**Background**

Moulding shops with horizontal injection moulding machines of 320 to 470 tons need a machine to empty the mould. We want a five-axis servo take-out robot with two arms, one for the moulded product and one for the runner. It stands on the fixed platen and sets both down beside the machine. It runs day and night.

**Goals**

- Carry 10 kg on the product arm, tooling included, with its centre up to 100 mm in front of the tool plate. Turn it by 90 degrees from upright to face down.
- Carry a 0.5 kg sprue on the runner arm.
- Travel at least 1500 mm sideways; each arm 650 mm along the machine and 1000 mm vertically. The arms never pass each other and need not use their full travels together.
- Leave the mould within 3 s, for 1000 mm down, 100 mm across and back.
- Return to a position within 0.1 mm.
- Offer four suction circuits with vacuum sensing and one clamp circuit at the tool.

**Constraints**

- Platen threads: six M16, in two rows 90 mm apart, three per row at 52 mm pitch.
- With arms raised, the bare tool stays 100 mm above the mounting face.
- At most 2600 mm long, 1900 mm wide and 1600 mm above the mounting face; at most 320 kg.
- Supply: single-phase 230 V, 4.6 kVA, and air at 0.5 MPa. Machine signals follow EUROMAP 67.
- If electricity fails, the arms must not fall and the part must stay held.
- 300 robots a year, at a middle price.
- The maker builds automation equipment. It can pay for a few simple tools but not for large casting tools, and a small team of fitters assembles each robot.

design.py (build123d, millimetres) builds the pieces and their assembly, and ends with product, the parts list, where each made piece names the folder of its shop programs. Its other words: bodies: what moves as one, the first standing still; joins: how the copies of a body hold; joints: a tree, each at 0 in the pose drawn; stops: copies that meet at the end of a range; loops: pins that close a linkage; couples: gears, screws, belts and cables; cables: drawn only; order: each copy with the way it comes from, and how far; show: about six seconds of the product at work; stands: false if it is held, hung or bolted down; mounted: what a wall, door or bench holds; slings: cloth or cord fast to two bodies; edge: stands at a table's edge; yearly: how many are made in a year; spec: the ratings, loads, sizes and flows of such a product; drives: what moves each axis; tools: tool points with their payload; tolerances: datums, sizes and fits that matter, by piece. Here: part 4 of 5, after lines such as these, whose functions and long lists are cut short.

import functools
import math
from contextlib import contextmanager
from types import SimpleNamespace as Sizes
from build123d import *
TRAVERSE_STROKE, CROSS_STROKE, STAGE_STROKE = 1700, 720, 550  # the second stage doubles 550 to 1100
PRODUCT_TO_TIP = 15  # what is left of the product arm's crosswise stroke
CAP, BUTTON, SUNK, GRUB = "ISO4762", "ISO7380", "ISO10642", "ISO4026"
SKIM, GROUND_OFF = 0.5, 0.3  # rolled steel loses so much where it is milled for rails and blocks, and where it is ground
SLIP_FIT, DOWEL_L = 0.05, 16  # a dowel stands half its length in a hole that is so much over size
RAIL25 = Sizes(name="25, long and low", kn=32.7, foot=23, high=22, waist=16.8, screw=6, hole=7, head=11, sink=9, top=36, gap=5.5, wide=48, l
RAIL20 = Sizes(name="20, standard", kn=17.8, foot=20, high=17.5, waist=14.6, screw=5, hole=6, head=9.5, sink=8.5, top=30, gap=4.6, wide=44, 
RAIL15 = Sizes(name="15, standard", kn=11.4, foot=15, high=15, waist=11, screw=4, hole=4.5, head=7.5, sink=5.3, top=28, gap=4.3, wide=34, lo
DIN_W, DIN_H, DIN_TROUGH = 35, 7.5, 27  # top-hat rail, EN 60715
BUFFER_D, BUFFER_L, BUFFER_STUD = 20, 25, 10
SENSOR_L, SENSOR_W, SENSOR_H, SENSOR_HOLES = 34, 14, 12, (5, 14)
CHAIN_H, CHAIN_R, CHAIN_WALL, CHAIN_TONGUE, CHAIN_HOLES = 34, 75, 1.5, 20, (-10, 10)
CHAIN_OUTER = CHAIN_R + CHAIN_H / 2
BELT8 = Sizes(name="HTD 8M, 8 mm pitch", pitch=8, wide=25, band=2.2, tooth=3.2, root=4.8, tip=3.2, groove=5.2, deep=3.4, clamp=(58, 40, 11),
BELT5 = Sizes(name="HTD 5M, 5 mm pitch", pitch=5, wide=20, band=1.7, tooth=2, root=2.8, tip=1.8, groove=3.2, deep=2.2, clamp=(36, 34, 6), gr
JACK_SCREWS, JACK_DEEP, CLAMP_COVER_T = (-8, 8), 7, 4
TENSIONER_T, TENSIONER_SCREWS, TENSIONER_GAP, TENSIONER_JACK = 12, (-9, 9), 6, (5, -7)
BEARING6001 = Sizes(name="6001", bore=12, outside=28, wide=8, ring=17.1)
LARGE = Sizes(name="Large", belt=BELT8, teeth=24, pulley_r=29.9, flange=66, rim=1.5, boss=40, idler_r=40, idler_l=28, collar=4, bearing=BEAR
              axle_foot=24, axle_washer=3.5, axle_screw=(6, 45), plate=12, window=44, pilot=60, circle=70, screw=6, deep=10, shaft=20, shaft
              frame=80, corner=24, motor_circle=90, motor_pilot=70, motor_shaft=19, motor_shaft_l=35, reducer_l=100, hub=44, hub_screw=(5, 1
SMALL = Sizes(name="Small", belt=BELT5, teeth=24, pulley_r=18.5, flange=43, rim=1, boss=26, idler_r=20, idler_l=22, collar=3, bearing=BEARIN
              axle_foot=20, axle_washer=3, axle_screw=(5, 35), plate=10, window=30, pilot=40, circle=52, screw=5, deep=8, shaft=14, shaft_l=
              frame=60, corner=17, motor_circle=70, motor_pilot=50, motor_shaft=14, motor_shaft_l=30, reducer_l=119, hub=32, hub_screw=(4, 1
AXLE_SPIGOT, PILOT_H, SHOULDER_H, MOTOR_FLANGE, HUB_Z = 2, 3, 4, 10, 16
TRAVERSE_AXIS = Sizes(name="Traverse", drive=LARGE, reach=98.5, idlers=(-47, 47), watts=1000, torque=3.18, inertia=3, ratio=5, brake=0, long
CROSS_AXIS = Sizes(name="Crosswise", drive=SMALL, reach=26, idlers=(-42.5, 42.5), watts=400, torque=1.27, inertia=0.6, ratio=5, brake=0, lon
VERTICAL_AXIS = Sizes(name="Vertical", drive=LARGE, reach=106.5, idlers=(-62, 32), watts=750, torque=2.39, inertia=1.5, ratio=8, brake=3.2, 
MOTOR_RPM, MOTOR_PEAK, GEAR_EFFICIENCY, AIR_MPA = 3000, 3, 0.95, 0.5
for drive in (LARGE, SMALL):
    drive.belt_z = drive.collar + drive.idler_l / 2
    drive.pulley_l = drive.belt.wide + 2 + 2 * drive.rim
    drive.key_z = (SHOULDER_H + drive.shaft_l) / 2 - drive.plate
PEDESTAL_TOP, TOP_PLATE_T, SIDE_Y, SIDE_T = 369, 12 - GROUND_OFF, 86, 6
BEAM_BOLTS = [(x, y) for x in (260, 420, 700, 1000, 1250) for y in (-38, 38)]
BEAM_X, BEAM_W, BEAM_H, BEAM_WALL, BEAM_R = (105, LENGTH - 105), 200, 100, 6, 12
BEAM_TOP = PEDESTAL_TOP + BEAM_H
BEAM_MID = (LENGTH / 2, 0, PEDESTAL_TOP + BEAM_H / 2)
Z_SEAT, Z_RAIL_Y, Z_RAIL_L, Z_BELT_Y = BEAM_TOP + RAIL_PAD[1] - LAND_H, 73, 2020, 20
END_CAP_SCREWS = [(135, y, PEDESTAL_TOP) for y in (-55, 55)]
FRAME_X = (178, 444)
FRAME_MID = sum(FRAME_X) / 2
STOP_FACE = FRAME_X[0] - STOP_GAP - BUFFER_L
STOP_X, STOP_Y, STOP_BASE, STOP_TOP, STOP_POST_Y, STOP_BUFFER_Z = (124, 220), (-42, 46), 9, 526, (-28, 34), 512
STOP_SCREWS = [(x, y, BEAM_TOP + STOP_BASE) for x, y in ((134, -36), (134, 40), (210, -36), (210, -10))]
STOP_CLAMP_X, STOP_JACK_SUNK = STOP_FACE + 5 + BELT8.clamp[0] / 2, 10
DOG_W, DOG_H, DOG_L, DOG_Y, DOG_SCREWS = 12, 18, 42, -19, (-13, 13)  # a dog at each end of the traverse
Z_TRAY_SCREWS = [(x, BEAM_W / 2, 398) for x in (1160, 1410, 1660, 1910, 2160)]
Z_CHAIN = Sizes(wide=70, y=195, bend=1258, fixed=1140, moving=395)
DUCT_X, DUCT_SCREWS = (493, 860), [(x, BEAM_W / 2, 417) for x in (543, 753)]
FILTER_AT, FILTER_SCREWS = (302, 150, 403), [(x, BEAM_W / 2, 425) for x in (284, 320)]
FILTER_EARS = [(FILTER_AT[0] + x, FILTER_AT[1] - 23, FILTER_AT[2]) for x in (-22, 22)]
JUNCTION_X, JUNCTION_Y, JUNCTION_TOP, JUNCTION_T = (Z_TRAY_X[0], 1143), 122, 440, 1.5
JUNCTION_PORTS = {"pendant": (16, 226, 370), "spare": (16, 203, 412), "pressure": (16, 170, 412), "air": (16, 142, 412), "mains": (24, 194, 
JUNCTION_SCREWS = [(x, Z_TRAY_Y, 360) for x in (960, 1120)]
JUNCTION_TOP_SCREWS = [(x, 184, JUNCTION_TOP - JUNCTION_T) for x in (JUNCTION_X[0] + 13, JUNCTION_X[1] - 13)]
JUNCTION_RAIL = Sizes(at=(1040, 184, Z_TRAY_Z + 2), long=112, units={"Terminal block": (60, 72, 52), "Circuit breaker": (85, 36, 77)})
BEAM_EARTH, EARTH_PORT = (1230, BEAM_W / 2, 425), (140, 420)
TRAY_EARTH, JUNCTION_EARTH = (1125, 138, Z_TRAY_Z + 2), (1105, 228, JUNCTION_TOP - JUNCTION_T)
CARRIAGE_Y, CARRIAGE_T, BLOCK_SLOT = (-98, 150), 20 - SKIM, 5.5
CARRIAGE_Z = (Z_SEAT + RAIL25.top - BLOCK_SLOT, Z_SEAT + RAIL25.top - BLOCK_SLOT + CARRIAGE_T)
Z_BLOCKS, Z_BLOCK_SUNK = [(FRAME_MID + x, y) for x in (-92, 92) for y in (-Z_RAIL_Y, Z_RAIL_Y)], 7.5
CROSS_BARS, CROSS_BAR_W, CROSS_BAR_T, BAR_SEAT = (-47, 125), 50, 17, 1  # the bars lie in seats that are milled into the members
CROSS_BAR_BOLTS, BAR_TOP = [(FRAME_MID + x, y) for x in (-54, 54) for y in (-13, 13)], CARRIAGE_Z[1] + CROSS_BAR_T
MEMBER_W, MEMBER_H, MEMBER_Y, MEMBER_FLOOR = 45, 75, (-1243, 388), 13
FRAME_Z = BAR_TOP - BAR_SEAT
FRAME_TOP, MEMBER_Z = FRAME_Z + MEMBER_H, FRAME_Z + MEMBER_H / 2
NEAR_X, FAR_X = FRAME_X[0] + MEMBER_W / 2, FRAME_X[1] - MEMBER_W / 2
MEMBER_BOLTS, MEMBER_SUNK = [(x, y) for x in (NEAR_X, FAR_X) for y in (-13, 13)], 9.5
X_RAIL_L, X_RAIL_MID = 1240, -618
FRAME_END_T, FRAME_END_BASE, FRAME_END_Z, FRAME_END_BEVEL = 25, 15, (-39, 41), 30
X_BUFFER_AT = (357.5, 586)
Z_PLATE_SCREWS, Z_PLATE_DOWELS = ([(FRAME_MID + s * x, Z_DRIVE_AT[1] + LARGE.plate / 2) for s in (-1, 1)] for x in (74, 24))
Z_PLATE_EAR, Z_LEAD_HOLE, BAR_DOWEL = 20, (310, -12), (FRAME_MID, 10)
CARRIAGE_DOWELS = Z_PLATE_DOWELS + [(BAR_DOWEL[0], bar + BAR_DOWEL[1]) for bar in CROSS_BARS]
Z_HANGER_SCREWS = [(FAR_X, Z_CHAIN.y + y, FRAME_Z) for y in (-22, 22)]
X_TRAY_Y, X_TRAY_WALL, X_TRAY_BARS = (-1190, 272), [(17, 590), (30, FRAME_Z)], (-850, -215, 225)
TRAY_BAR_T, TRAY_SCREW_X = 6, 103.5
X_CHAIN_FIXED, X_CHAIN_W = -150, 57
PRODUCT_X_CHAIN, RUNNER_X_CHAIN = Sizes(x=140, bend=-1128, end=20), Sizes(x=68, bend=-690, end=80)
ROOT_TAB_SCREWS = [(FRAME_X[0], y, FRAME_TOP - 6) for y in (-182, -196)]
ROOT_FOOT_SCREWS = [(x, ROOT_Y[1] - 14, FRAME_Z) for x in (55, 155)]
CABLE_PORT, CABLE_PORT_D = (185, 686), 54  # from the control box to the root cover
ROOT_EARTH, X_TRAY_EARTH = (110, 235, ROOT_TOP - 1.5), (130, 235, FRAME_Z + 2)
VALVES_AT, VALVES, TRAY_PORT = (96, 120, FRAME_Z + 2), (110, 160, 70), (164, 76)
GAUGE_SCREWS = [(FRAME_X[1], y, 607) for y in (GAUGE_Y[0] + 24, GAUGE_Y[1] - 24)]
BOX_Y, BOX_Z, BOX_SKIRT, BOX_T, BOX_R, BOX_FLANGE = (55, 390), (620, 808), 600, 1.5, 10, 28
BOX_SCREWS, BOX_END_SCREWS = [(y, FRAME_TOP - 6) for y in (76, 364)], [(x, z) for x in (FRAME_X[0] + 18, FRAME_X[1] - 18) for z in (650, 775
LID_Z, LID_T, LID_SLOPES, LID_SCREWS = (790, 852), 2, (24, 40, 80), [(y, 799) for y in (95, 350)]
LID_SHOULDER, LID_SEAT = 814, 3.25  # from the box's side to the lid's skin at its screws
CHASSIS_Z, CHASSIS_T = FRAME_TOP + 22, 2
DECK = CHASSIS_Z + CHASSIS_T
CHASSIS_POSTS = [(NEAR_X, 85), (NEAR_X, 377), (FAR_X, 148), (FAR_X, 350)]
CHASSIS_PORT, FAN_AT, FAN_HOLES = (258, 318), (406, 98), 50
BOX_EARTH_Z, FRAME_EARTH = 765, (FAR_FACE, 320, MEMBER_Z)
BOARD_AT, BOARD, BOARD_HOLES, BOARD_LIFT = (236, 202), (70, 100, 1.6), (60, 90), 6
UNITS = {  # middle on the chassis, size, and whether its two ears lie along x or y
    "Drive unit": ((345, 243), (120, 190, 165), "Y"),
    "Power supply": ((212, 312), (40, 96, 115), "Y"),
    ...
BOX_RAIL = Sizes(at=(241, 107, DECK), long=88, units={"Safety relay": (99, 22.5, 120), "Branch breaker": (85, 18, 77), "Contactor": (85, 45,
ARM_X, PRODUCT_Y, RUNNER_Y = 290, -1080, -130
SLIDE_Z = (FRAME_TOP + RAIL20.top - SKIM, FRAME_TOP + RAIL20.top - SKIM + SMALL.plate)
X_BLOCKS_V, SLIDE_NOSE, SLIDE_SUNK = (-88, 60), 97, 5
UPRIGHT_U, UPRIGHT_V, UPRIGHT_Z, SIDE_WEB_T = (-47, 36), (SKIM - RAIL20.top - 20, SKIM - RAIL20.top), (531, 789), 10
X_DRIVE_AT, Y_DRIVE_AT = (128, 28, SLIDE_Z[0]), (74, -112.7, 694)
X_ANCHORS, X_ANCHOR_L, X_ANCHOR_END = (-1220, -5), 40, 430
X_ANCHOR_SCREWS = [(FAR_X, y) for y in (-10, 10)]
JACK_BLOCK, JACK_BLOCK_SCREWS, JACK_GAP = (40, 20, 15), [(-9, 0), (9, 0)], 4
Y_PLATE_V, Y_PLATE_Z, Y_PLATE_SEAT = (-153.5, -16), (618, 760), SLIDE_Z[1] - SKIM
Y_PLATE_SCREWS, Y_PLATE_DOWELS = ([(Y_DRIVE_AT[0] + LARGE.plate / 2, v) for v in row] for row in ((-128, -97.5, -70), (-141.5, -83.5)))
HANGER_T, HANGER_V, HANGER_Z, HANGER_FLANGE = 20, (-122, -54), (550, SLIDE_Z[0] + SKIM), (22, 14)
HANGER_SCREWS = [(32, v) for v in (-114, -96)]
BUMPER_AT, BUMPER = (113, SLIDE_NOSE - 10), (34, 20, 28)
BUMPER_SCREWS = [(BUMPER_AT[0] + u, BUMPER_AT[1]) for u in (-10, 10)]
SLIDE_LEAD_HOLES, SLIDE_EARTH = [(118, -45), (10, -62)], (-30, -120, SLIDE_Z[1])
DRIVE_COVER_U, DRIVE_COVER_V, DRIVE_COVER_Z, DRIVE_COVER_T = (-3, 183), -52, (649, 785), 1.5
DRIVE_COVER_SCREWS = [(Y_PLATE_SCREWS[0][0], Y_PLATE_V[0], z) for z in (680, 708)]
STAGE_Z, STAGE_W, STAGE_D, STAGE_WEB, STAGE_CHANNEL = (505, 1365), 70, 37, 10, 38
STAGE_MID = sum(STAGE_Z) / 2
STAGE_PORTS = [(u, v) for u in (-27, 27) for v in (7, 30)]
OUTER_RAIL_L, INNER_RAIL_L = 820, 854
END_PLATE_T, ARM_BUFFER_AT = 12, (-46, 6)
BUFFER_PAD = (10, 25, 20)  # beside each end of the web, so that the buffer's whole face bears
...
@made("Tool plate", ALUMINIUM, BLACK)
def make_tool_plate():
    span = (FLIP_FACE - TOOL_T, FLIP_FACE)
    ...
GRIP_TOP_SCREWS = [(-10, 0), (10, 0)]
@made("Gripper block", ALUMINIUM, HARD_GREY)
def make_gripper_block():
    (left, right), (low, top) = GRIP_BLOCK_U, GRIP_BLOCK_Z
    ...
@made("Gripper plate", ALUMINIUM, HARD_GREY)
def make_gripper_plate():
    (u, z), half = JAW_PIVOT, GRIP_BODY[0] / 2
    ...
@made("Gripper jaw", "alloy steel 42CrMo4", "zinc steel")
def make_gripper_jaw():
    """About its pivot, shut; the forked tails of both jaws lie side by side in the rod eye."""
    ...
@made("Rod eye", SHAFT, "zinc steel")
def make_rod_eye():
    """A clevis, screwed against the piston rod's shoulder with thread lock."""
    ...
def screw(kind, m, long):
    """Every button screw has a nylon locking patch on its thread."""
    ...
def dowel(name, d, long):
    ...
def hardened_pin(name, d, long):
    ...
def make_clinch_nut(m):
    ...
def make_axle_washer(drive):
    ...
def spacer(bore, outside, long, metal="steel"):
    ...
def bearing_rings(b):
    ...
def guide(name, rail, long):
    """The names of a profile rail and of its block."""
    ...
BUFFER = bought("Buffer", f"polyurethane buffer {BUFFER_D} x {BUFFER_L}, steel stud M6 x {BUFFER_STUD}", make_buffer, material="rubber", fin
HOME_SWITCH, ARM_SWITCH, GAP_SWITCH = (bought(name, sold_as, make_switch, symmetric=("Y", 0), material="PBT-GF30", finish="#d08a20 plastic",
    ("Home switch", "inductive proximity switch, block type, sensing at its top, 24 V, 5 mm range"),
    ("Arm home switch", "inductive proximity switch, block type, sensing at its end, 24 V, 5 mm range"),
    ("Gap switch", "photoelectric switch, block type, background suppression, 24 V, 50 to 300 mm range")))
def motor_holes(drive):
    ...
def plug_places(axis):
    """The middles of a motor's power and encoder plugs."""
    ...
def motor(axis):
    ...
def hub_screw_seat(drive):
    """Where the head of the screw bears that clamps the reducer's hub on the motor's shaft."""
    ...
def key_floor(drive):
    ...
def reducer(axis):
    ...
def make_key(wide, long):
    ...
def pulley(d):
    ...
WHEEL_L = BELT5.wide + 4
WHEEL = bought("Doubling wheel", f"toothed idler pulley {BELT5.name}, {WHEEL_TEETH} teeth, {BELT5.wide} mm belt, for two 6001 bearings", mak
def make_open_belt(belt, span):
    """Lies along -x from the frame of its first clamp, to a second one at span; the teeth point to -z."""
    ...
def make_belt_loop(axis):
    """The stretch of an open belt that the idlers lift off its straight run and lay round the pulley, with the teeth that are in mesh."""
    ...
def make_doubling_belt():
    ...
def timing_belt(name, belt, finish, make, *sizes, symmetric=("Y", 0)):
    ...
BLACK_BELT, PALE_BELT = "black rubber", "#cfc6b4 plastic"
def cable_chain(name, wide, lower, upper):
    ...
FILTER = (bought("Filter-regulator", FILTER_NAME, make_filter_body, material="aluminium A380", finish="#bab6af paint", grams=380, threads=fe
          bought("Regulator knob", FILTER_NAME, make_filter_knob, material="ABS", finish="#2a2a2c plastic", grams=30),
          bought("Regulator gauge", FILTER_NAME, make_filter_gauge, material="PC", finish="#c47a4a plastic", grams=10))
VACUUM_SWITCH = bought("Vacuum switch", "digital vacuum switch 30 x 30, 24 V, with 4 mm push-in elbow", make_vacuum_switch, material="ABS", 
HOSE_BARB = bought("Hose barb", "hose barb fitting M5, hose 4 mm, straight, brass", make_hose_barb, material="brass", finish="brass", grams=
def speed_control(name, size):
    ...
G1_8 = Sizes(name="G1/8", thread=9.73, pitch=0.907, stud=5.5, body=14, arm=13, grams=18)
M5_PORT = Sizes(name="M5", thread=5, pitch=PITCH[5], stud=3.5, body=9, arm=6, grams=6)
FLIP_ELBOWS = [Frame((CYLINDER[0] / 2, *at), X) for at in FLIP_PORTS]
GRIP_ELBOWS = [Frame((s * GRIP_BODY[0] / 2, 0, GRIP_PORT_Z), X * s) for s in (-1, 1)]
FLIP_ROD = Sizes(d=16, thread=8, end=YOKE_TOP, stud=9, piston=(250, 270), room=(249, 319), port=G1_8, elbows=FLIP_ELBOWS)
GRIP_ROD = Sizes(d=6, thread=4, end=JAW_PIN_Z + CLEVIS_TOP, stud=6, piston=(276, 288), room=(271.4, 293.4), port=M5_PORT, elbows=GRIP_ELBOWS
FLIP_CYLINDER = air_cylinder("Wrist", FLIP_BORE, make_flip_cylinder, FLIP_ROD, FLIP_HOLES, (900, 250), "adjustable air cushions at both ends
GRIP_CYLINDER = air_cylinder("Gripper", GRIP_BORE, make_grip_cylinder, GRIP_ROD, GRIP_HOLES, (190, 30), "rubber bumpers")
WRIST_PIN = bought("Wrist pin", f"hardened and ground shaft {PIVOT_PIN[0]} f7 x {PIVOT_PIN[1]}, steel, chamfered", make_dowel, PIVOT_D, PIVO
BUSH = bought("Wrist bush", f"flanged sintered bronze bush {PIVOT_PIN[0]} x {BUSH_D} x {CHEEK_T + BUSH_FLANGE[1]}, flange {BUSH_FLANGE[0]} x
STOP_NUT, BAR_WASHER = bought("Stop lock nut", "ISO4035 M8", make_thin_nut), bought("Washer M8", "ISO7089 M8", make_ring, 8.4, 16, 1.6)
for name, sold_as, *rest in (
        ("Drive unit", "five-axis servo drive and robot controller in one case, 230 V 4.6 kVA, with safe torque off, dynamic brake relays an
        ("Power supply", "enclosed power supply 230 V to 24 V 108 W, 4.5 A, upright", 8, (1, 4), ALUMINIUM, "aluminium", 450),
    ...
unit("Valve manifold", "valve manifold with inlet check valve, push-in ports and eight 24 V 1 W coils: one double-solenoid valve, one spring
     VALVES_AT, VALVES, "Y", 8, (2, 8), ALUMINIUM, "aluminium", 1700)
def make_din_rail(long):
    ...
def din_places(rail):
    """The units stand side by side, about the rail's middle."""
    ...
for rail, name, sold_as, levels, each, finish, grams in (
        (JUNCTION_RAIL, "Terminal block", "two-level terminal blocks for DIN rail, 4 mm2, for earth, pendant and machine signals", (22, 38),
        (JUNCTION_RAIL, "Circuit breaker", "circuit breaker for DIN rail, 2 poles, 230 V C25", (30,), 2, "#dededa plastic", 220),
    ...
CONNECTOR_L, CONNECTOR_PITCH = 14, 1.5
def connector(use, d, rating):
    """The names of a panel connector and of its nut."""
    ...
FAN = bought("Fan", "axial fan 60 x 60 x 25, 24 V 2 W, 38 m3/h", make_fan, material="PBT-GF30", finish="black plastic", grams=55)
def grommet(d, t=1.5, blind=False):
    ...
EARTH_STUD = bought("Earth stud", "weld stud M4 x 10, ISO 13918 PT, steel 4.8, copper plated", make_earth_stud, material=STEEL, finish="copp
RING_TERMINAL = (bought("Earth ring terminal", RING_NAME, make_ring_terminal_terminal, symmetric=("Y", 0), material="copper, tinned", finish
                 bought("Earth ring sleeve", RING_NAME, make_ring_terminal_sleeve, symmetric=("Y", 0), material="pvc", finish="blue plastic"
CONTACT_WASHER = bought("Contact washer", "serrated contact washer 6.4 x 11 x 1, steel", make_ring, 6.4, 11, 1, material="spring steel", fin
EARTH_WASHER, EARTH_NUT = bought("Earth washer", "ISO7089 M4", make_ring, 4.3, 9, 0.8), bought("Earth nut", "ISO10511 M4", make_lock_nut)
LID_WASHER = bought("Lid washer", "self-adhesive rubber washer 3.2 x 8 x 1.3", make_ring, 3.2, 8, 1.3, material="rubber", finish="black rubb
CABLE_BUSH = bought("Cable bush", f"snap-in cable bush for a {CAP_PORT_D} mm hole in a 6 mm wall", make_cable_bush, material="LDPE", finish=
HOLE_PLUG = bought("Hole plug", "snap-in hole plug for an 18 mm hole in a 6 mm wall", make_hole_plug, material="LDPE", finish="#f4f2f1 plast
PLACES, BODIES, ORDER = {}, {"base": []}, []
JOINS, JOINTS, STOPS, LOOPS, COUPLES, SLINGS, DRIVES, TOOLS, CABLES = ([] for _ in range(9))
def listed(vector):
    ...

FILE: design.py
class Site:
    """Places copies of one body in a frame, and notes each step of the assembly."""

    def __init__(self, frame, body, steps):
        self.frame, self.body, self.steps = frame, body, steps

    def __call__(self, frame=HOME, body=None):
        return Site(self.frame * frame, body or self.body, self.steps)

    def right_handed(self, frame):
        f = self.frame * frame
        return Site(Frame(f.at, f.z, f.y), self.body, self.steps)

    def place(self, name, frame=HOME):
        piece, frame = PIECES[name], self.frame * frame
        if frame.left:
            name, frame = (piece.twin, frame * across("Y")) if piece.twin else (name, frame * across(*piece.symmetric))
        PLACES.setdefault(name, []).append(frame.location)
        copy = f"{name}-{len(PLACES[name])}"
        BODIES.setdefault(self.body, []).append(copy)
        return copy

    def step(self, copies, way=None, travel=0, path=None, **words):
        move = {"path": [listed(self.frame.way(v)) for v in path]} if path else {"from": listed(self.frame.way(way)), "travel": travel} if way else {}
        self.steps.append({"put": list(copies), **move, **words})
        return copies

    def put(self, name, way=None, travel=0, at=HOME, join=None, to=(), **words):
        """One copy, or one at each of a list of frames; it is joined to each copy in to."""
        copies = self.step([self.place(name, frame) for frame in (at if isinstance(at, list) else [at])], way, travel, **words)
        JOINS.extend([copy, other, join] for copy in copies for other in to)
        return copies if isinstance(at, list) else copies[0]

    def put_unit(self, names, way, travel, at):
        """The parts of one bought unit, together."""
        return self.step([self.place(name, at) for name in names], way, travel)

    def screws(self, kind, m, long, points, way, sunk=0):
        """Screws whose heads bear at the points, sunk so deep, and whose shanks point along way."""
        return self.put(screw(kind, m, long), -way, long + sunk + 2, [Frame(Vector(p), -way) for p in points])

    @contextmanager
    def group(self, name, way=None, travel=0, **words):
        aside, name = Site(self.frame, self.body, []), f"{name} {sum(map(len, PLACES.values()))}"
        yield aside
        self.steps.append({"group": name, "steps": aside.steps})
        self.step(["@" + name], way, travel, **words)

    def joint(self, name, kind, at, axis, **words):
        """A joint on this site's body; the body that it moves takes its name."""
        JOINTS.append({"name": name, "type": kind, "on": self.body, "moves": name, "at": listed(self.frame.point(at)), "axis": listed(self.frame.way(axis)), **words})
        return self(body=name)

    def loop(self, pin_body, at, axis, along):
        LOOPS.append({"between": [self.body, pin_body], "type": "slot", "at": listed(self.frame.point(at)), "axis": listed(self.frame.way(axis)), "along": listed(self.frame.way(along))})

    def route(self, *points, way=None):
        """Marks that a cable passes."""
        return [(self.body, self.frame.point(p), way and self.frame.way(way)) for p in points]


def at(x=0, y=0, z=0):
    return Frame((x, y, z))


def stop(joint, value, *copies):
    STOPS.append({"joint": joint, "at": value, "between": list(copies)})


def buffer(site, point, way):
    return site.put(BUFFER, way, BUFFER_STUD + 2, Frame(point, way))


def buffer_block(site, plate_t, screw_long):
    """A block that is screwed on from under a plate; gives its buffer."""
    site.put("Buffer block", Z, 30)
    site.screws(SUNK, 5, screw_long, on("Z", SLIDE_Z[1] - plate_t, BUMPER_SCREWS), Z)
    return buffer(site, (BUMPER_AT[0], SLIDE_NOSE, SLIDE_Z[1] + BUMPER[2] / 2), Y)


def home_switch(site, frame, name=HOME_SWITCH):
    site(frame).put(name, Z, 20)
    site(frame).screws(BUTTON, 3, 20, sensor_points(HOME, SENSOR_H), -Z)


def dress(site, name, studs=()):
    """A sheet with its nuts pressed in and its earth studs welded on."""
    sheet = site.put(name)
    for m, frame in PIECES[name].make().nuts:
        site(frame).put(bought(f"Clinch nut M{m}", f"CLINCH M{m}", make_clinch_nut, m), Z, 3, join="press", to=[sheet])
    for frame in studs:
        site(frame).put(EARTH_STUD, Z, 3, join="weld", to=[sheet])
    return sheet


def put_sheet(site, name, way=None, travel=0, studs=(), welded=(), to_stud=(Z * 11,)):
    """welded lists the other sheets of its weldment, each with the way it comes from; to_stud is the path of what goes on a stud."""
    with site.group(name.lower(), way, travel) as aside:
        sheet = dress(aside, name, studs)
        for other, side in welded:
            JOINS.append([put_sheet(aside, other, side, 100), sheet, "weld"])
        for frame in studs:
            for names, z in (([CONTACT_WASHER], 0), (RING_TERMINAL, 1), ([EARTH_WASHER], 1.8), ([EARTH_NUT], 2.6)):
                aside(frame).step([aside(frame).place(each, at(z=z)) for each in names], path=to_stud)
    return sheet


def earth_screw(site, frame):
    """A ring terminal on a spot that is masked from the powder."""
    site(frame).put(EARTH_WASHER, Z, 3)
    site(frame).put_unit(RING_TERMINAL, Z, 3, at(z=0.8))
    site(frame).screws(BUTTON, 4, 8, [(0, 0, 1.6)], -Z)


def press_dowels(site, d, points, piece):
    """Dowels that stand half their length out of a piece's top face."""
    site.put(dowel(f"Dowel pin {d}x{DOWEL_L}", d, DOWEL_L), Z, DOWEL_L, [Frame(Vector(p) - Z * DOWEL_L / 2) for p in points], "press", [piece])


def lay_rail(site, names, rail, long, frame, screw_long):
    site(frame).put(names[0], Z, 30)
    site(frame).screws(CAP, rail.screw, screw_long, rail_points(HOME, long, rail.high - rail.sink), -Z, rail.sink)


def on_bearings(site, wheel_site, name, b, long):
    """A wheel with a bearing pressed into each end, and a spacer between their inner rings."""
    wheel, (inner, outer) = wheel_site.put(name), bearing_rings(b)
    for z, way in ((0, -Z), (long - b.wide, Z)):
        rings = site.step([site.place(inner, at(z=z)), wheel_site.place(outer, at(z=z))], way, b.wide + 2)
        JOINS.append([rings[1], wheel, "press"])
        if not z:
            site.put(spacer(b.bore, int(b.ring), long - 2 * b.wide), Z, long, at(z=b.wide))
    return wheel


def fit_idlers(site, name, axis):
    """In a drive's frame: its two idlers, each on an axle that one screw holds."""
    idlers, d = [], axis.drive
    for side, point in zip(("left", "right"), idler_points(axis)):
        seat = site(Frame(point))
        turning = seat.joint(f"{name} {side} idler", "hinge", (0, 0, d.belt_z), Z)
        seat.put(f"{d.name} idler axle", Z, 10)
        with seat(at(z=d.collar)).group("idler", Z, 40) as aside:
            idlers.append((turning.body, on_bearings(aside, aside(body=turning.body), f"{d.name} idler", d.bearing, d.idler_l)))
        washer = bought(f"{d.name} axle washer", f"countersunk washer M{d.axle_screw[0]}, {int(d.bearing.ring)} x {d.axle_washer}, steel", make_axle_washer, d, material=SHAFT, finish="zinc steel")
        seat.put(washer, Z, 5, at(z=d.collar + d.idler_l))
        seat.screws(SUNK, *d.axle_screw, [(0, 0, d.collar + d.idler_l + d.axle_washer)], -Z)
    return idlers


def fit_servo(site, joint, axis, plugs):
    """In a drive's frame: reducer, pulley and motor; the motor's plugs point along plugs."""
    d, back = axis.drive, -axis.drive.plate - axis.drive.reducer_l
    out, fast = site.joint(f"{joint} pulley", "hinge", (0, 0, d.belt_z), Z), site.joint(f"{joint} rotor", "hinge", (0, 0, back), Z)
    away = Frame(z=Z, y=-Y)  # the way in to the hub's screw points away from the belt
    parts = site.step([s.place(name, frame) for s, name, frame in zip((site, fast, out), reducer(axis), (away, away, HOME))], -Z, 60)
    site.screws(SUNK, d.screw, d.plate + d.deep - 2, reducer_points(d, HOME), -Z)
    wide, long = d.key
    out.put(bought(f"{d.name} key", f"parallel key DIN6885 A {wide} x {wide} x {long}, steel C45", make_key, wide, long, material=SHAFT, finish="bright steel"), X, 4,
            Frame((key_floor(d), 0, d.key_z), X, -Y))
    wheel = out.put(pulley(d), Z, d.shaft_l)
    out.screws(GRUB, *d.grub, [(0, -d.shaft / 2 - d.grub[1], d.belt_z)], Y, 6)
    seat = Frame((0, 0, back), Z, plugs)
    by = site.step([s.place(name, seat) for s, name in zip((site, fast), motor(axis))], -Z, d.motor_shaft_l + 5)
    site.screws(CAP, d.screw, 20 if d is LARGE else 16, on("Z", back - MOTOR_FLANGE, motor_holes(d)), Z)
    fast(away).screws(CAP, *d.hub_screw[:2], [hub_screw_seat(d)], -Y, d.frame / 2)
    JOINS.append([parts[1], by[1], "clamp"])
    COUPLES.append({"follows": fast.body, "drive": out.body, "ratio": axis.ratio, "between": parts[1:], "unit": True})
    pitch_d = d.teeth * d.belt.pitch / math.pi
    force = axis.torque * axis.ratio * GEAR_EFFICIENCY * 2000 / pitch_d
    DRIVES.append({"joint": joint, "by": by, "rated": round(force), "peak": round(MOTOR_PEAK * force), "speed": round(MOTOR_RPM / 60 / axis.ratio * math.pi * pitch_d), "brake": bool(axis.brake)})
    return Sizes(site=site, joint=joint, axis=axis, wheel=wheel, turns=out.body, plugs=[site.frame * seat * Frame(p) for p in plug_places(axis)])


def wrap_belt(site, servo, idlers, belt, finish):
    """In a drive's frame: lays the belt round the pulley, whose teeth pull on it, between the two idlers that roll on its back."""
    axis, d = servo.axis, servo.axis.drive
    loop = site.put(timing_belt(f"{axis.name} belt loop", d.belt, finish, make_belt_loop, axis, symmetric=("Z", d.belt_z)), in_place="threaded")
    for turns, idler_copy in idlers:
        COUPLES.append({"follows": turns, "drive": servo.joint, "between": [idler_copy, belt], "friction": True})
    COUPLES.append({"follows": servo.turns, "drive": idlers[0][0], "between": [servo.wheel, idlers[0][1]], "belt": loop, "crossed": True})


def close_large_clamp(site, way, travel):
    """In a clamp's frame: the cover and its four screws."""
    site.put("Clamp cover", way, travel)
    site.screws(SUNK, 4, 25, clamp_holes(BELT8, BELT8.band + CLAMP_COVER_T), -Z)


def small_clamp(site):
    site.put("Small belt clamp", -Z, 10)
    site.screws(CAP, 4, 16, clamp_holes(BELT5, -BELT5.clamp[2]), Z)


def hang_chain(site, name, wide, frame, ends, bodies, under=(2, 2)):
    """Threads a chain in, and screws its ends on through brackets as thick as under; gives the middle line of its cables."""
    names, f, r = cable_chain(name, wide, *ends), site.frame * frame, CHAIN_R
    chain = site(frame, bodies[0]).put(names[0], in_place="threaded")
    site(frame, bodies[-1]).put(names[1], -X, 12, join="snap", to=[chain])
    for run, end, body, t in zip((-1, 1), ends, (bodies[0], bodies[-1]), under):
        site(frame, body).screws(BUTTON, 4, t + 6, moved(chain_holes(run, end), Y * run * t), -Y * run)
    SLINGS.append([chain, bodies[0], bodies[-1]])
    marks = [((-ends[0], -r), X), ((0, -r), X), ((r, 0), Y), ((0, r), -X), ((-ends[1], r), -X)]
    return [(body, f.point(p), f.way(v)) for body, (p, v) in zip((bodies[0], bodies[1], bodies[1], bodies[1], bodies[-1]), marks)]


def screw_unit(site, name, point, size, along):
    site.put(name, Z, size[2] + 10, Frame(point))
    site.screws(BUTTON, 4, 8, moved(on("Z", 2, ears(size, along)), point), -Z)


def lay_din_rail(site, rail):
    copy = site.put(bought(f"DIN rail {rail.long}", f"top-hat rail {DIN_W} x {DIN_H}, EN 60715, {rail.long} long", make_din_rail, rail.long, material=SHEET, finish="zinc steel"), Z, 20, Frame(rail.at))
    site.screws(BUTTON, 4, 6, moved(din_screws(rail), Z), -Z)
    return copy


def clip_units(site, rail, copy):
    for name, place in din_places(rail).items():
        site.put(name, Z, 20, Frame(place), "snap", [copy])


# ---- pedestal and traverse

base = Site(HOME, "base", ORDER)
with base.group("pedestal") as s:
    foot = s.put("Foot")
    web = s.put("Pedestal web", Z, 20, join="weld", to=[foot])
    sides = [s.put("Pedestal side", Y * way, 20, at(y=y), "weld", [foot, web]) for y, way in ((-SIDE_Y, -1), (SIDE_Y - SIDE_T, 1))]
    s.put("Pedestal belly", Z, 360, join="weld", to=sides)
    s.put("Pedestal top", Z, 20, join="weld", to=sides + [web])
with base.group("beam", Z, 20) as s:
    beam = s.put("Traverse beam")
    s.put("Rail pad", Z, 10, Z_RAILS, "weld", [beam])
base.screws(CAP, 10, 16, on("Z", PEDESTAL_TOP + BEAM_WALL, BEAM_BOLTS), -Z, BEAM_H)
base.put(HOLE_PLUG, Z, 10, [Frame(p) for p in on("Z", BEAM_TOP, BEAM_BOLTS)], "snap", [beam])
carriage = base.joint("traverse", "slide", (FRAME_MID, 0, CARRIAGE_Z[0]), X, range=[0, TRAVERSE_STROKE])
Z_GUIDE = guide("Traverse", RAIL25, Z_RAIL_L)
for frame in Z_RAILS:
    lay_rail(base, Z_GUIDE, RAIL25, Z_RAIL_L, frame, 25)
for seat in Z_BLOCK_SEATS[::-1]:
    carriage.put(Z_GUIDE[1], -X, 320, seat)
for name, seat, screws in CAMS:
    base(seat).put(name, Z, 20)
    base(seat).screws(SUNK, 4, 25, [(x, 0, DOG_H) for x in screws], -Z)

z_buffers = []
for end in (base, base(FAR_STOP)):
    end.put("Traverse stop", Z, 20)
    end.screws(CAP, 6, 16, STOP_SCREWS, -Z)
    z_buffers.append(buffer(end, (STOP_FACE, 0, STOP_BUFFER_Z), X))
    end(Z_CLAMP).put("Large belt clamp", -X, 60)
z_belt = base(Z_CLAMP).put(timing_belt("Traverse belt", BELT8, PALE_BELT, make_open_belt, BELT8, FAR_STOP.at.X - 2 * STOP_CLAMP_X), in_place="threaded")
for end in (base, base(FAR_STOP)):
    close_large_clamp(end(Z_CLAMP), -X, 60)
    end.screws(CAP, 4, 30, moved(STOP_JACK_SCREWS, X * STOP_JACK_SUNK), X, STOP_JACK_SUNK)
for end in (base, base(FAR_END)):
    end.put("Beam cap", -X, 70, at(z=BEAM_MID[2]))
    end.screws(BUTTON, 4, 10, moved(END_CAP_SCREWS, -Z * 3.35), Z)

EARTH_POINTS = {"tray": Frame(TRAY_EARTH, Z, -Y), "junction box": Frame(JUNCTION_EARTH, -Z, -X), "beam": Frame(BEAM_EARTH, Y, Z), "frame": Frame(FRAME_EARTH, -X, -Z),
                "slide": Frame(SLIDE_EARTH, Z, -X), "near": Frame((FRAME_X[0], 235, BOX_EARTH_Z), X, Z), "far": Frame((FRAME_X[1], 180, BOX_EARTH_Z), -X, -Z),
                "root cover": Frame(ROOT_EARTH, -Z, -X), "crosswise tray": Frame(X_TRAY_EARTH, Z, -Y),
                "front": Frame((380, BOX_Y[0] + BOX_T + 2, BOX_EARTH_Z), Y, -Z), "rear": Frame((380, BOX_Y[1] - BOX_T - 2, BOX_EARTH_Z), -Y, Z)}
put_sheet(base, "Traverse tray", Y, 20, [EARTH_POINTS["tray"]], [("Junction port wall", Z), ("Junction chain wall", Z)], (Z * 11, X * 25, Z * 100))
base.screws(BUTTON, 5, 8, moved(Z_TRAY_SCREWS, Y * 2), -Y)
earth_screw(base, EARTH_POINTS["beam"])
CONNECTORS = {"mains": "3 poles, 230 V 25 A", "machine": "26 poles, for the EUROMAP 67 lead", "pendant": "12 poles"}

for use, (d, *place) in JUNCTION_PORTS.items():
    port = base(Frame((JUNCTION_X[0], *place), -X))
    if use in CONNECTORS:
        body, nut = connector(use, d, CONNECTORS[use])
        port.put(body, Z, CONNECTOR_L + 2)
        port.put(nut, at=at(z=-JUNCTION_T - 4), path=[-Z * 40, Y * 100])
    else:
        port.put(grommet(d, blind=use == "spare"), Z, 10)
base.put(grommet(16), X, 10, Frame((JUNCTION_X[1], *EARTH_PORT), X))
clip_units(base, JUNCTION_RAIL, lay_din_rail(base, JUNCTION_RAIL))
base.put("Air line duct", Y, 20)
base.screws(BUTTON, 5, 8, moved(DUCT_SCREWS, Y * 2), -Y)
base.put("Filter bracket", Y, 20)
base.screws(BUTTON, 5, 8, moved(FILTER_SCREWS, Y * 2), -Y)
base.put_unit(FILTER, -Z, 60, Frame(FILTER_AT))
base.screws(BUTTON, 4, 8, moved(FILTER_EARS, Z * 2), -Z)

# ---- carriage and crosswise frame

with carriage.group("carriage", Z, 60) as s:
    carriage_plate = s.put("Carriage plate")
    press_dowels(s, 6, on("Z", CARRIAGE_Z[1], CARRIAGE_DOWELS), carriage_plate)
    for seat in Z_SENSORS:
        home_switch(s, seat)
carriage.screws(CAP, 6, 12, block_points(RAIL25, Z_BLOCK_SEATS, CARRIAGE_T - BLOCK_SLOT - Z_BLOCK_SUNK), -Z, Z_BLOCK_SUNK)
stop("traverse", 0, carriage_plate, z_buffers[0])
stop("traverse", TRAVERSE_STROKE, carriage_plate, z_buffers[1])

X_GUIDE = guide("Crosswise", RAIL20, X_RAIL_L)
with carriage.group("crosswise frame", Z, 120) as s:
    s.put("Far member")
    lay_rail(s, X_GUIDE, RAIL20, X_RAIL_L, FAR_RAIL, 16)
    earth_screw(s, EARTH_POINTS["frame"])
    for y in CROSS_BARS:
        with s(at(y=y)).group("cross bar", -Z, 20) as t:
            press_dowels(t, 6, [(x, 0, BAR_TOP) for x in (NEAR_X, FAR_X)], t.put("Cross bar"))
    s.put("Near member", Z, 20)
    s.screws(CAP, 8, 20, [(x, bar + y, CARRIAGE_Z[1] + MEMBER_SUNK) for bar in CROSS_BARS for x, y in MEMBER_BOLTS], Z, MEMBER_SUNK)
    root_buffer = buffer_block(s(ROOT_STOP), CROSS_BAR_T, 25)
    lay_rail(s, X_GUIDE, RAIL20, X_RAIL_L, NEAR_RAIL, 16)
    s.put("Tray bar", -Z, 10, [at(y=y) for y in X_TRAY_BARS])
    s.screws(CAP, 5, 16, [(NEAR_X + x, y, FRAME_Z - TRAY_BAR_T) for y in X_TRAY_BARS for x in (-7, 7)], Z)
    s.put("Traverse chain hanger", -Z, 10)
    s.screws(SUNK, 6, 16, moved(Z_HANGER_SCREWS, -Z * 6), Z)
bar_bolts = [(x, bar + y, BAR_TOP) for bar in CROSS_BARS for x, y in CROSS_BAR_BOLTS]
carriage.put(BAR_WASHER, Z, 5, [Frame(p) for p in bar_bolts])
carriage.screws(CAP, 8, 30, moved(bar_bolts, Z * 1.6), -Z)
with carriage.group("traverse drive", Z, 160) as s:
    s.put("Traverse motor plate")
    z_servo = fit_servo(s(Z_DRIVE), "traverse", TRAVERSE_AXIS, -X)
    z_idlers = fit_idlers(s(Z_DRIVE), "traverse", TRAVERSE_AXIS)
carriage.screws(CAP, 6, 35, on("Z", CARRIAGE_Z[1] + Z_PLATE_EAR, Z_PLATE_SCREWS), -Z)
wrap_belt(carriage(Z_DRIVE), z_servo, z_idlers, z_belt, PALE_BELT)
z_chain = hang_chain(base, "Traverse chain", Z_CHAIN.wide, Z_CHAIN_FRAME, (Z_CHAIN.bend - Z_CHAIN.fixed, Z_CHAIN.bend - Z_CHAIN.moving), ("base", "base", "traverse"), (2, 6))
put_sheet(base, "Junction box", Z, 110, [EARTH_POINTS["junction box"]])
base.screws(BUTTON, 4, 6, moved(JUNCTION_TOP_SCREWS, Z * JUNCTION_T), -Z)
base.screws(BUTTON, 4, 6, moved(JUNCTION_SCREWS, Y * 1.5), -Y)

with carriage.group("crosswise belt", Z, 50) as s:
    s.put("Belt anchor", at=at(y=X_ANCHORS[1]))
    x_belt = s(at(y=X_ANCHORS[1]) * X_CLAMP).put(timing_belt("Crosswise belt", BELT5, BLACK_BELT, make_open_belt, BELT5, X_ANCHORS[1] - X_ANCHORS[0]), -X, 10)
    s.put("Belt anchor", X, 10, at(y=X_ANCHORS[0]))
    for y in X_ANCHORS:
        small_clamp(s(at(y=y) * X_CLAMP))
carriage.screws(CAP, 6, 20, [(x, anchor + y, FRAME_TOP + 12) for anchor in X_ANCHORS for x, y in X_ANCHOR_SCREWS], -Z)
for seat in JACK_SEATS:
    carriage(seat).put("Jack block", Z, 20)
    carriage(seat).screws(SUNK, 5, 25, on("Z", JACK_BLOCK[2], JACK_BLOCK_SCREWS), -Z)
    carriage(seat).screws(GRUB, 6, 25, [(0, JACK_BLOCK[1] / 2 + JACK_GAP - 25, JACK_BLOCK[2] / 2)], Y)

# ---- the two arms share the rails: each has its whole crosswise stroke while the other stands at its own end

product_arm = Sizes(name="product", frame=at(ARM_X, PRODUCT_Y), x_chain=PRODUCT_X_CHAIN, y_chain=PRODUCT_Y_CHAIN, words={"range": [-PRODUCT_TO_TIP, CROSS_STROKE - PRODUCT_TO_TIP]})
runner_arm = Sizes(name="runner", frame=at(ARM_X, RUNNER_Y) * across("Y"), x_chain=RUNNER_X_CHAIN, y_chain=RUNNER_Y_CHAIN,
                   words={"range": [0, CROSS_STROKE], "after": {"product crosswise": -PRODUCT_TO_TIP}})
OUTER_GUIDE, INNER_GUIDE = guide("First stage", RAIL20, OUTER_RAIL_L), guide("Second stage", RAIL15, INNER_RAIL_L)


def build_slide(arm, slide):
    with slide.group("slide") as s:
        plate = s.put("Product slide plate")
        arm.upright = s.put("Product upright", Y, 180, join="weld", to=[plate])
        arm.web = s.put("Upright web", Y, 160, join="weld", to=[plate, arm.upright])
        pads = [at(UPRIGHT_U[0] - BUFFER_PAD[0] / 2, ARM_BUFFER_AT[1], z + way * BUFFER_PAD[2] / 2) for z, way in zip(UPRIGHT_Z, (1, -1))]
        s.put("Buffer pad", -X, 10, pads, "weld", [arm.web])
        press_dowels(s, 5, on("Z", Y_PLATE_SEAT, Y_PLATE_DOWELS), plate)
        with s.group("vertical drive", Z, 200) as t:
            t.put("Product motor plate")
            y_seat = t.right_handed(Y_DRIVE)
            arm.y_servo = fit_servo(y_seat, f"{arm.name} vertical", VERTICAL_AXIS, X * y_seat.frame.x.Z)
            arm.y_idlers = fit_idlers(t(Y_DRIVE), f"{arm.name} vertical", VERTICAL_AXIS)
        s.screws(SUNK, 6, 20, on("Z", HANGER_Z[1], Y_PLATE_SCREWS), Z)
        arm.buffer = buffer_block(s, SMALL.plate, 20)
        arm.x_servo = fit_servo(s.right_handed(X_DRIVE), slide.body, CROSS_AXIS, -Y)
        arm.x_idlers = fit_idlers(s(X_DRIVE), slide.body, CROSS_AXIS)
        earth_screw(s, EARTH_POINTS["slide"])
        home_switch(s, X_SENSOR)
        for seat in Y_SENSORS:
            home_switch(s, seat, ARM_SWITCH)
        if arm is runner_arm:
            home_switch(s, GAP_SENSOR, GAP_SWITCH)


def build_stages(arm, slide):
    name, thick = f"{arm.name} vertical", CARRIER_V[1] - CARRIER_V[0]
    arm.first = slide.joint(name, "slide", (0, 0, Y_DRIVE_AT[2]), -Z, range=[0, STAGE_STROKE])
    arm.second = arm.first.joint(f"{arm.name} second stage", "slide", (0, TUBE_V, CARRIER_Z[0]), -Z, range=[0, STAGE_STROKE])
    COUPLES.append({"follows": arm.second.body, "drive": name, "ratio": 1, "cable": True})
    with arm.first.group("stages", Y, 200) as s:
        fixed, second, wheels = s(body=slide.body), s(body=arm.second.body), []
        s.put("First stage")
        lay_rail(s, OUTER_GUIDE, RAIL20, OUTER_RAIL_L, OUTER_RAIL, 16)
        lay_rail(s, INNER_GUIDE, RAIL15, INNER_RAIL_L, INNER_RAIL, 16)
        for seat in OUTER_BLOCK_SEATS[::-1]:
            fixed.put(OUTER_GUIDE[1], -Z, 300, seat)
        with second.group("second stage", Z, 1000) as t:
            t.put("Carrier rib", Y, 10, join="weld", to=[t.put("Stage carrier")])
            t.put(INNER_GUIDE[1], -Y, 10, INNER_BLOCK_SEATS)
            t.screws(SUNK, 4, 12, block_points(RAIL15, INNER_BLOCK_SEATS, thick), -Y)
            t.put("Second stage", Y, 20)
            t.screws(SUNK, 5, 16, moved(TUBE_SCREWS, -Y * thick), Y)
            t.put("Stage strip", -X, 10)
            t.screws(BUTTON, 4, 8, moved(STRIP_SCREWS, -X * STRIP_T), X)
        for side, end, value in (("upper", s, STAGE_STROKE), ("lower", s(BOTTOM), 0)):
            top, pin_frame = STAGE_Z[1] + END_PLATE_T, Frame((WHEEL_BLOCK_U[0], WHEEL_V, WHEEL_Z), X)
            with end.group("stage end", Z, 60) as t:
                wheel_block, pin = t.put("Wheel block"), t.right_handed(pin_frame)
                low, turning = (WHEEL_BLOCK_U[1] - WHEEL_BLOCK_U[0] - WHEEL_L) / 2, pin.joint(f"{arm.name} {side} wheel", "hinge", (0, 0, 20), Z)
                with t.group("wheel", Z, 60) as w:
                    seat = w.right_handed(pin_frame * at(z=low))
                    wheels.append((turning.body, on_bearings(seat, seat(body=turning.body), WHEEL, BEARING6001, WHEEL_L)))
                t.put(spacer(BEARING6001.bore, int(BEARING6001.ring), 2), Z, 40, [pin_frame * at(z=z) for z in (low - 2, low + WHEEL_L)])
                pin.put(dowel("Wheel pin", BEARING6001.bore, 40), Z, 45, join="press", to=[wheel_block])
                t.put("Stage end plate", Z, 25)
                t.screws(SUNK, 5, 20, on("Z", top, WHEEL_BLOCK_SCREWS), -Z)
                stop(name, value, arm.web, buffer(t, (*ARM_BUFFER_AT, STAGE_Z[1]), -Z))
            end.screws(SUNK, 5, 25, on("Z", top, STAGE_PORTS), -Z)
        belt = s.put(timing_belt("Doubling belt", BELT5, BLACK_BELT, make_doubling_belt, symmetric=("X", BELT_U)), in_place="threaded")
        COUPLES.append({"follows": wheels[1][0], "drive": wheels[0][0], "between": [wheels[1][1], wheels[0][1]], "belt": belt})
        second.put("Stage belt arm", Y, 40)
        second.screws(CAP, 5, 40, [(u, STAGE_ARM_TOP - 6.8, z) for u, _, z in STAGE_CLAMP_SCREWS], -Y, 7)
        for seat in sorted((second.right_handed(STAGE_CLAMP)(seat) for seat in TENSIONER_SEATS), key=lambda seat: -seat.frame.at.Z):
            seat.put("Belt tensioner", -Z, 10)
            seat.screws(CAP, 4, 20, tensioner_holes(-TENSIONER_T), Z)
        seat.screws(CAP, 4, 50, [(-BELT5.clamp[0] / 2, *TENSIONER_JACK)], X)
        fixed.put("Slide belt arm", -Y, 60)
        small_clamp(fixed(SLIDE_CLAMP))
        for end in (s, s(BOTTOM)):
            end(Y_CLAMP).put("Large belt clamp", Z, 20)
        y_belt = s(Y_CLAMP).put(timing_belt("Vertical belt", BELT8, PALE_BELT, make_open_belt, BELT8, 2 * (Y_CLAMP_Z - STAGE_MID)), in_place="threaded")
        for end in (s, s(BOTTOM)):
            close_large_clamp(end(Y_CLAMP), Z, 10)
            end.screws(SUNK, 4, 20, on("Z", STAGE_Z[1] + END_PLATE_T, Y_JACK_SCREWS), -Z)
        cap = second.put("Second stage cap", Y, 70)
        second.put(CABLE_BUSH, Z, 12, at(CAP_PORT_U, TUBE_V, TUBE_Z[1] + TUBE_CAP_T), "snap", [cap])
        second.put("Product chain head", Y, 70)
        for side, lift in ((-1, 0), (1, 2)):
            second.screws(CAP, 5, 16, on("Z", TUBE_Z[1] + TUBE_CAP_T + lift, [p for p in TUBE_PORTS if p[0] * side > 0]), -Z)
        s.put("Arm cover", path=[X * 4 + Y * 1, X * 60])
        for end in (s, s(BOTTOM)):
            end.screws(BUTTON, 3, 6, moved(ARM_COVER_SCREWS, X * ARM_COVER_T), -X)
            end.screws(BUTTON, 3, 6, moved([ARM_COVER_LIP_SCREW], Y * ARM_COVER_T), -Y)
    slide.screws(CAP, 5, 16, block_points(RAIL20, OUTER_BLOCK_SEATS, UPRIGHT_V[1] - UPRIGHT_V[0] - SKIM - 9), Y, 9)
    slide.screws(CAP, 6, 35, SLIDE_CLAMP_SCREWS, Y)
    wrap_belt(slide(Y_DRIVE), arm.y_servo, arm.y_idlers, y_belt, PALE_BELT)
    arm.first.steps = arm.second.steps = ORDER


def build_chains(arm):
    slide, chain, is_product = arm.slide, arm.y_chain, arm is product_arm
    if is_product:
        slide.put("Product chain post", Z, 30)
    else:
        with slide(across("Y")).group("chain post", Z, 200) as s:
            s.put("Runner chain tab", -X, 20, join="weld", to=[s.put("Runner chain post")])
        slide.put(grommet(POST_PORT_D, POST_T), -X, 10, Frame((POST_U - POST_T, *POST_PORT), -X))
    slide.screws(BUTTON, 5, 10, on("Z", SLIDE_Z[1] + POST_T, POST_SCREWS), -Z)
    arm.y_way = hang_chain(slide, f"{arm.name.capitalize()} arm chain", chain.wide, Frame((Y_CHAIN_U, Y_CHAIN_V, chain.bend), Y, X), (chain.bend - chain.fixed, chain.bend - chain.end),
                           (slide.body, arm.first.body, arm.second.body), (POST_T, 2))
    chain = arm.x_chain
    ends = (X_CHAIN_FIXED - chain.bend, arm.frame.point((0, chain.end, 0)).Y - chain.bend)
    arm.x_way = hang_chain(carriage, f"{arm.name.capitalize()} crosswise chain", X_CHAIN_W, Frame((chain.x, chain.bend, X_CHAIN_TOP - CHAIN_OUTER), -X, Z), ends,
                           ("traverse", slide.body if is_product else "traverse", slide.body))


for arm in (runner_arm, product_arm):
    arm.slide = carriage(arm.frame).joint(f"{arm.name} crosswise", "slide", (0, 0, SLIDE_Z[0]), Y, **arm.words)
    to_tip = arm.frame.way(-Y)
    for seat in sorted(NEAR_BLOCK_SEATS, key=lambda seat: seat.at.dot(to_tip)):
        arm.slide.put(X_GUIDE[1], to_tip, 1300, seat)
    with arm.slide.group("far block", to_tip, 1300) as s:
        s.put(X_GUIDE[1], at=FAR_BLOCK_SEAT)
        arm.hanger = s.put("Block hanger", -X, 20)
        s.screws(CAP, 5, 25, block_points(RAIL20, [FAR_BLOCK_SEAT], HANGER_T), X)
for arm in (runner_arm, product_arm):
    with arm.slide.group("arm", Z, 320) as s:
        build_slide(arm, s)
        build_stages(arm, s)
    arm.slide.screws(CAP, 5, 10, block_points(RAIL20, NEAR_BLOCK_SEATS, SMALL.plate - SKIM - SLIDE_SUNK), -Z, SLIDE_SUNK)
    arm.slide.screws(CAP, 6, 20, on("Z", SLIDE_Z[1], HANGER_SCREWS), -Z)
    wrap_belt(arm.slide(X_DRIVE), arm.x_servo, arm.x_idlers, x_belt, BLACK_BELT)

for frame in (Frame((FRAME_MID, MEMBER_Y[1], MEMBER_Z), Z, -Y), at(FRAME_MID, MEMBER_Y[0], MEMBER_Z)):
    carriage(frame).put("Frame end plate", -Y, 30)
    carriage(frame).screws(CAP, 5, 20, on("Y", 5.5 - FRAME_END_BASE, FRAME_END_SCREWS), Y, 6)
tip_buffer = buffer(carriage, (X_BUFFER_AT[0], MEMBER_Y[0], X_BUFFER_AT[1]), Y)
stop("product crosswise", -PRODUCT_TO_TIP, product_arm.hanger, tip_buffer)
stop("product crosswise", CROSS_STROKE - PRODUCT_TO_TIP, product_arm.buffer, runner_arm.buffer)
stop("runner crosswise", 0, runner_arm.upright, root_buffer)
stop("runner crosswise", CROSS_STROKE, runner_arm.buffer, product_arm.buffer)

for arm in (product_arm, runner_arm):
    arm.slide.put("Product drive cover", -Y, 120)
    arm.slide.screws(BUTTON, 4, 8, moved(DRIVE_COVER_SCREWS, -Y * DRIVE_COVER_T), Y)

# ---- wrist

hand = product_arm.second(at(y=TUBE_V))
flip = hand.joint("wrist", "hinge", (0, *PIVOT), X, range=[0, 90])
piston = hand.joint("wrist piston", "slide", (0, 0, YOKE_TOP), Z, range=[0, FLIP_STROKE])
piston.loop(flip.body, (0, *CRANK_AT), X, Y)
with hand.group("adapter", -Z, 30) as s:
    s.put("Wrist adapter")
    s.put(HOSE_BARB, Z, 8, [Frame(p, Z, X) for p in on("Z", ADAPTER_Z[1], TOOL_PORTS)])
hand.screws(CAP, 5, 20, on("Z", ADAPTER_Z[0] + 6, HAND_PORTS), Z, 6)
with hand.group("wrist", -Z, 30) as s:
    moving, turning = s(body=piston.body), s(body=flip.body)
    by = s.step([s.place(FLIP_CYLINDER[0]), moving.place(FLIP_CYLINDER[1])])
    s.put("Wrist head", Z, 20)
    s.screws(CAP, 5, 30, on("Z", ADAPTER_Z[0] - 20, CYLINDER_SCREWS), -Z, 20)
    moving.put("Wrist yoke", -Z, 15)
    flip_block = turning.put("Flip block", -Y, 50)
    turning.put(hardened_pin("Crank pin", CRANK_PIN, 40), X, 60, Frame((-20, *CRANK_AT), X), "press", [flip_block])
    turning.put(WRIST_PIN, X, PIVOT_PIN[1], Frame((-PIVOT_PIN[1] / 2, *PIVOT), X), "press", [flip_block])
    for side in (s, s(across("X"))):
        with side.group("cheek", X, 20) as t:
            cheek = t.put("Wrist cheek")
            t.put(BUSH, -X, 10, Frame((CYLINDER[0] / 2, *PIVOT), X), "press", [cheek])
        side.screws(SUNK, 5, 16, on("X", CYLINDER[0] / 2 + CHEEK_T, CHEEK_SCREWS), -X)
        if side is s:
            with s.group("stop bar", -X, 80) as t:
                t.put("Stop bar")
                for angle, u, tip, way in ((0, -FLIP_STOP_U, FLIP_FACE + TONGUE_T, -Y), (90, FLIP_STOP_U, PIVOT[0] + PIVOT[1] - EAR_TOP, Y)):
                    stop(flip.body, angle, flip_block, *t.screws(GRUB, 8, 16, [Vector(u, tip, FLIP_STOP_Z) - way * 16], way))
                    t.put(STOP_NUT, -Y, 8, Frame((u, STOP_BAR_V[0], FLIP_STOP_Z), -Y))
            s.put("Cheek tie", Y, 20, Frame((0, *TIE_AT), X))
        side.screws(SUNK, 4, 16, on("X", CYLINDER[0] / 2 + CHEEK_T, STOP_BAR_SCREWS + [TIE_AT]), -X)
    tool_plate = turning.put("Tool plate", -Y, 20)
    turning.screws(CAP, 6, 12, on("Y", FLIP_FACE - TOOL_T + 6, TOOL_SCREWS), Y, 6)
    s.put(speed_control("Wrist", G1_8), X, 8, FLIP_ELBOWS)
hand.screws(CAP, 5, 20, on("Z", ADAPTER_Z[1] - 6, ADAPTER_SCREWS), -Z, 6)
push, pull = (AIR_MPA * math.pi / 4 * (FLIP_BORE ** 2 - d ** 2) for d in (0, FLIP_ROD.d))
DRIVES.append({"joint": flip.body, "by": by, "rated": round(pull * CRANK[1] / 1000), "peak": round(push * CRANK[0] / 1000), "speed": 180, "brake": False})
TOOLS.append({"on": tool_plate, "at": listed(hand.frame.point((0, FLIP_FACE - TOOL_T, TOOL_Z))), "payload_kg": 10})

# ---- sprue gripper

grip = runner_arm.second.right_handed(at(y=TUBE_V) * across("Y"))
rise = lambda angle: round(JAW_PIN_Z - JAW_PIVOT[1] - JAW_PIVOT[0] * math.tan(math.radians(JAW_TAIL - angle)), 2)
rod_site = grip.joint("gripper piston", "slide", (0, 0, JAW_PIN_Z), -Z, range=[rise(0), rise(JAW_WIDEST)])

with grip.group("gripper block", -Z, 30) as s:
    moving, jaws = s(body=rod_site.body), []
    by = s.step([s.place(GRIP_CYLINDER[0]), moving.place(GRIP_CYLINDER[1])])
    s.put("Gripper block", Z, 20)
    s.screws(CAP, 5, 30, on("Z", GRIP_BLOCK_Z[1] - 26, GRIP_TOP_SCREWS), -Z, 26)
    for seat in GRIP_ELBOWS:
        s(seat).put(speed_control("Gripper", M5_PORT), Z, 6)
    eye = moving.put("Rod eye", -Z, 12, at(z=JAW_PIN_Z))
    moving.put(hardened_pin("Jaw pin", 4, 20), Y, 25, Frame((0, -10, JAW_PIN_Z), Y), "press", [eye])
    plates = []
    for way in (1, -1):
        level = way * (GRIP_BODY[1] + GRIP_PLATE_T) / 2
        plates.append(s.put("Gripper plate", Y * way, 10, at(y=level)))
        s.screws(BUTTON, 3, 8, on("Y", level + way * GRIP_PLATE_T / 2, GRIP_SCREWS), -Y * way)
    for name, side in (("right jaw", s), ("left jaw", s(Frame(z=Z, y=-Y)))):
        pivot = (JAW_PIVOT[0], 0, JAW_PIVOT[1])
        jaw = side.joint(name, "hinge", pivot, -Y, range=[-JAW_OPEN, JAW_WIDEST - JAW_OPEN])
        jaws.append(jaw.put("Gripper jaw", X.rotate(Axis.Y, JAW_TAIL - JAW_OPEN), 30, Frame(pivot, Z.rotate(Axis.Y, -JAW_OPEN), Y)))
        side.put(hardened_pin("Jaw pivot", 5, 30), Y, 32, Frame(Vector(pivot) - Y * 15, Y), "press", plates)
        jaw.loop(rod_site.body, (0, 0, JAW_PIN_Z), Y, X.rotate(Axis.Y, JAW_TAIL - JAW_OPEN))
for way in (-1, 1):
    grip.put(screw(CAP, 5, 30), at=[Frame(p, -Z) for p in on("Z", GRIP_BLOCK_Z[0] + 26, HAND_PORTS) if p[1] * way > 0], path=[-Z * 58, Y * 40 * way])
pull = round(AIR_MPA * math.pi / 4 * (GRIP_BORE ** 2 - GRIP_ROD.d ** 2))
DRIVES.append({"joint": rod_site.body, "by": by, "rated": pull, "peak": pull, "speed": 50, "brake": False})
TOOLS.append({"on": jaws[0], "at": listed(grip.frame.point((6, 0, JAW_PIVOT[1] - JAW_L + 4))), "payload_kg": 0.5})  # a sprue's weight

# ---- control box, tray and chains

carriage.put(spacer(5, 10, CHASSIS_Z - FRAME_TOP, "aluminium"), Z, 25, [at(x, y, FRAME_TOP) for x, y in CHASSIS_POSTS])
with carriage.group("chassis", Z, 40) as s:
    dress(s, "Chassis")
    s.put(grommet(40, CHASSIS_T), Z, 10, at(*CHASSIS_PORT, DECK))
    for name, (point, size, along) in UNITS.items():
        screw_unit(s, name, (*point, DECK), size, along)
    box_rail = lay_din_rail(s, BOX_RAIL)
    s.put(FAN, Z, 30, at(*FAN_AT, DECK))
    s.screws(BUTTON, 4, 30, on("Z", DECK + 25, moved(square(FAN_HOLES), FAN_AT)), -Z)
    s.put(spacer(3, 6, BOARD_LIFT, "aluminium"), Z, 10, [at(x, y, DECK) for x, y in moved(BOARD_SCREWS, BOARD_AT)])
    s.put("Output board", Z, 20, at(*BOARD_AT, DECK + BOARD_LIFT))
    s.screws(BUTTON, 3, 12, on("Z", DECK + BOARD_LIFT + BOARD[2], moved(BOARD_SCREWS, BOARD_AT)), -Z)
carriage.screws(CAP, 5, 35, on("Z", DECK, CHASSIS_POSTS), -Z)
clip_units(carriage, BOX_RAIL, box_rail)
with carriage.group("control box", Z, 230) as s:
    sides = [put_sheet(s, "Box near side", studs=[EARTH_POINTS["near"]])]
    s.put(grommet(CABLE_PORT_D), X, 10, Frame((FRAME_X[0], *CABLE_PORT), X))
    for name, y in (("front", BOX_Y[0] + BOX_T), ("rear", BOX_Y[1] - BOX_T - 2)):
        put_sheet(s(at(y=y)), f"Box {name}", X, 30, [at(y=-y) * EARTH_POINTS[name]])
    sides.append(put_sheet(s, "Box far side", X, 30, [EARTH_POINTS["far"]]))
    for side, x, out in zip(sides, FRAME_X, (-1, 1)):
        s.put(LID_WASHER, X * out, 3, [Frame(p, X * out) for p in on("X", x + out * BOX_T, LID_SCREWS)], "glue", [side])
    for y, way in zip(BOX_Y, (Y, -Y)):
        s.screws(BUTTON, 4, 6, on("Y", y, BOX_END_SCREWS), way)
for x, way in ((FRAME_X[0] - BOX_T, X), (FRAME_X[1] + BOX_T, -X)):
    carriage.screws(BUTTON, 4, 8, on("X", x, BOX_SCREWS), way)
with carriage.group("crosswise tray", -X, 180) as s:
    put_sheet(s, "Crosswise tray", studs=[EARTH_POINTS["crosswise tray"]])
    s.put(grommet(18, 2), Z, 10, at(*TRAY_PORT, FRAME_Z + 2))
carriage.screws(BUTTON, 4, 8, X_TRAY_SCREWS, -Z)
screw_unit(carriage, "Valve manifold", VALVES_AT, VALVES, "Y")
put_sheet(carriage, "Root cover", Z, 200, [EARTH_POINTS["root cover"]], [("Root front wall", -Y), ("Root rear wall", Y)])
carriage.screws(BUTTON, 4, 8, moved(ROOT_TAB_SCREWS, -X * 2), X)
carriage.screws(BUTTON, 4, 8, ROOT_FOOT_SCREWS, Z)
for arm in (product_arm, runner_arm):
    build_chains(arm)
carriage.put("Box lid", Z, 30)
for x, way in ((FRAME_X[0] - BOX_T - LID_SEAT, X), (FRAME_X[1] + BOX_T + LID_SEAT, -X)):
    carriage.screws(BUTTON, 3, 8, on("X", x, LID_SCREWS), way)
with carriage.group("gauge panel", X, 40) as s:
    s.put("Gauge panel")
    s.put(VACUUM_SWITCH, GAUGE_OUT, 15, GAUGE_SEATS)
    s.screws(BUTTON, 3, 8, [p for seat in GAUGE_SEATS for p in seat.points(moved(GAUGE_HOLES, -Z * 1.5))], GAUGE_OUT)
carriage.screws(BUTTON, 4, 8, moved(GAUGE_SCREWS, X * 1.5), -X)


# ======================================================================== cables and air lines
#
# 230 V, 20 A, from the moulding machine: mains connector, circuit breaker (C25) in the junction box, traverse chain (3 x 4 mm2), mains filter, and through the contactor
#   the drive unit, all in 4 mm2. The power supply's branch (3 x 0.75 mm2) has its own breaker (C6).
#   The earth runs in the same cables to the filter's stud and to each motor, and a second time (4 mm2) through the traverse chain to the earth bar.
#   Wires of its own go to beam, tray and junction box, and from the earth bar to frame, slides, root cover, crosswise tray and the box's walls.
# 24 V, 4.5 A, from the power supply: the drive unit's logic, its two brake outputs (0.5 A each), the switches, the safety relay, and the output board (eight coils of 1 W, the fan of 2 W).
# Motors: each has a power cable (1000 W: 5.7 A rated, 17 A peak; 750 W: 4.6 A and 14 A; 400 W: 2.8 A and 8.4 A) and an encoder cable from its own axis of the drive unit.
#   The two vertical motors' brakes are fed by two more cores of their power cables.
# Inputs of the drive unit: a switch at each end of the traverse (one switch, two dogs) and of each vertical stroke, each tripped some 20 before the buffer; the zone switch, which is on
#   while the arms are outside the moulding machine and with the arms' upper switches gives "mould area free"; each slide's home switch, and the gap switch between the two slides;
#   the cylinders' end switches, four vacuum switches, the supply's pressure switch, the machine's signals (EUROMAP 67) and the pendant.
# The stop button is on the pendant, which plugs into the junction box, and its two channels go through the fence's gate switches to the safety relay (stop category 1). The relay's instant contact makes the drives brake
#   at peak torque: the traverse stands in 0.25 s and 0.25 m. Its timed contacts open the contactor and the safe torque off after 0.5 s, and the brakes fall.
#   Without mains, the drive unit's dynamic brake relays fall back and short the motors, which stops the traverse in about 0.4 m.
# Air, 0.5 MPa: filter-regulator, traverse chain, valve manifold, then through the crosswise and arm chains to wrist, gripper, the tool's clamp port and its four suction ports.
#   A branch of each suction circuit goes to its vacuum switch. Without 24 V the wrist's double-solenoid valve stays where it is, gripper and ejectors hold, as their coils release, and the clamp port is vented, so that a clamp's spring closes it.
#   Without air the manifold's check valve keeps the cylinders filled, and the pressure switch stops the cycle.

POWER, SIGNAL, AIR, EARTH = "black rubber", "#5c5e62 plastic", "#b9c2cc plastic", "#8fb32a plastic"
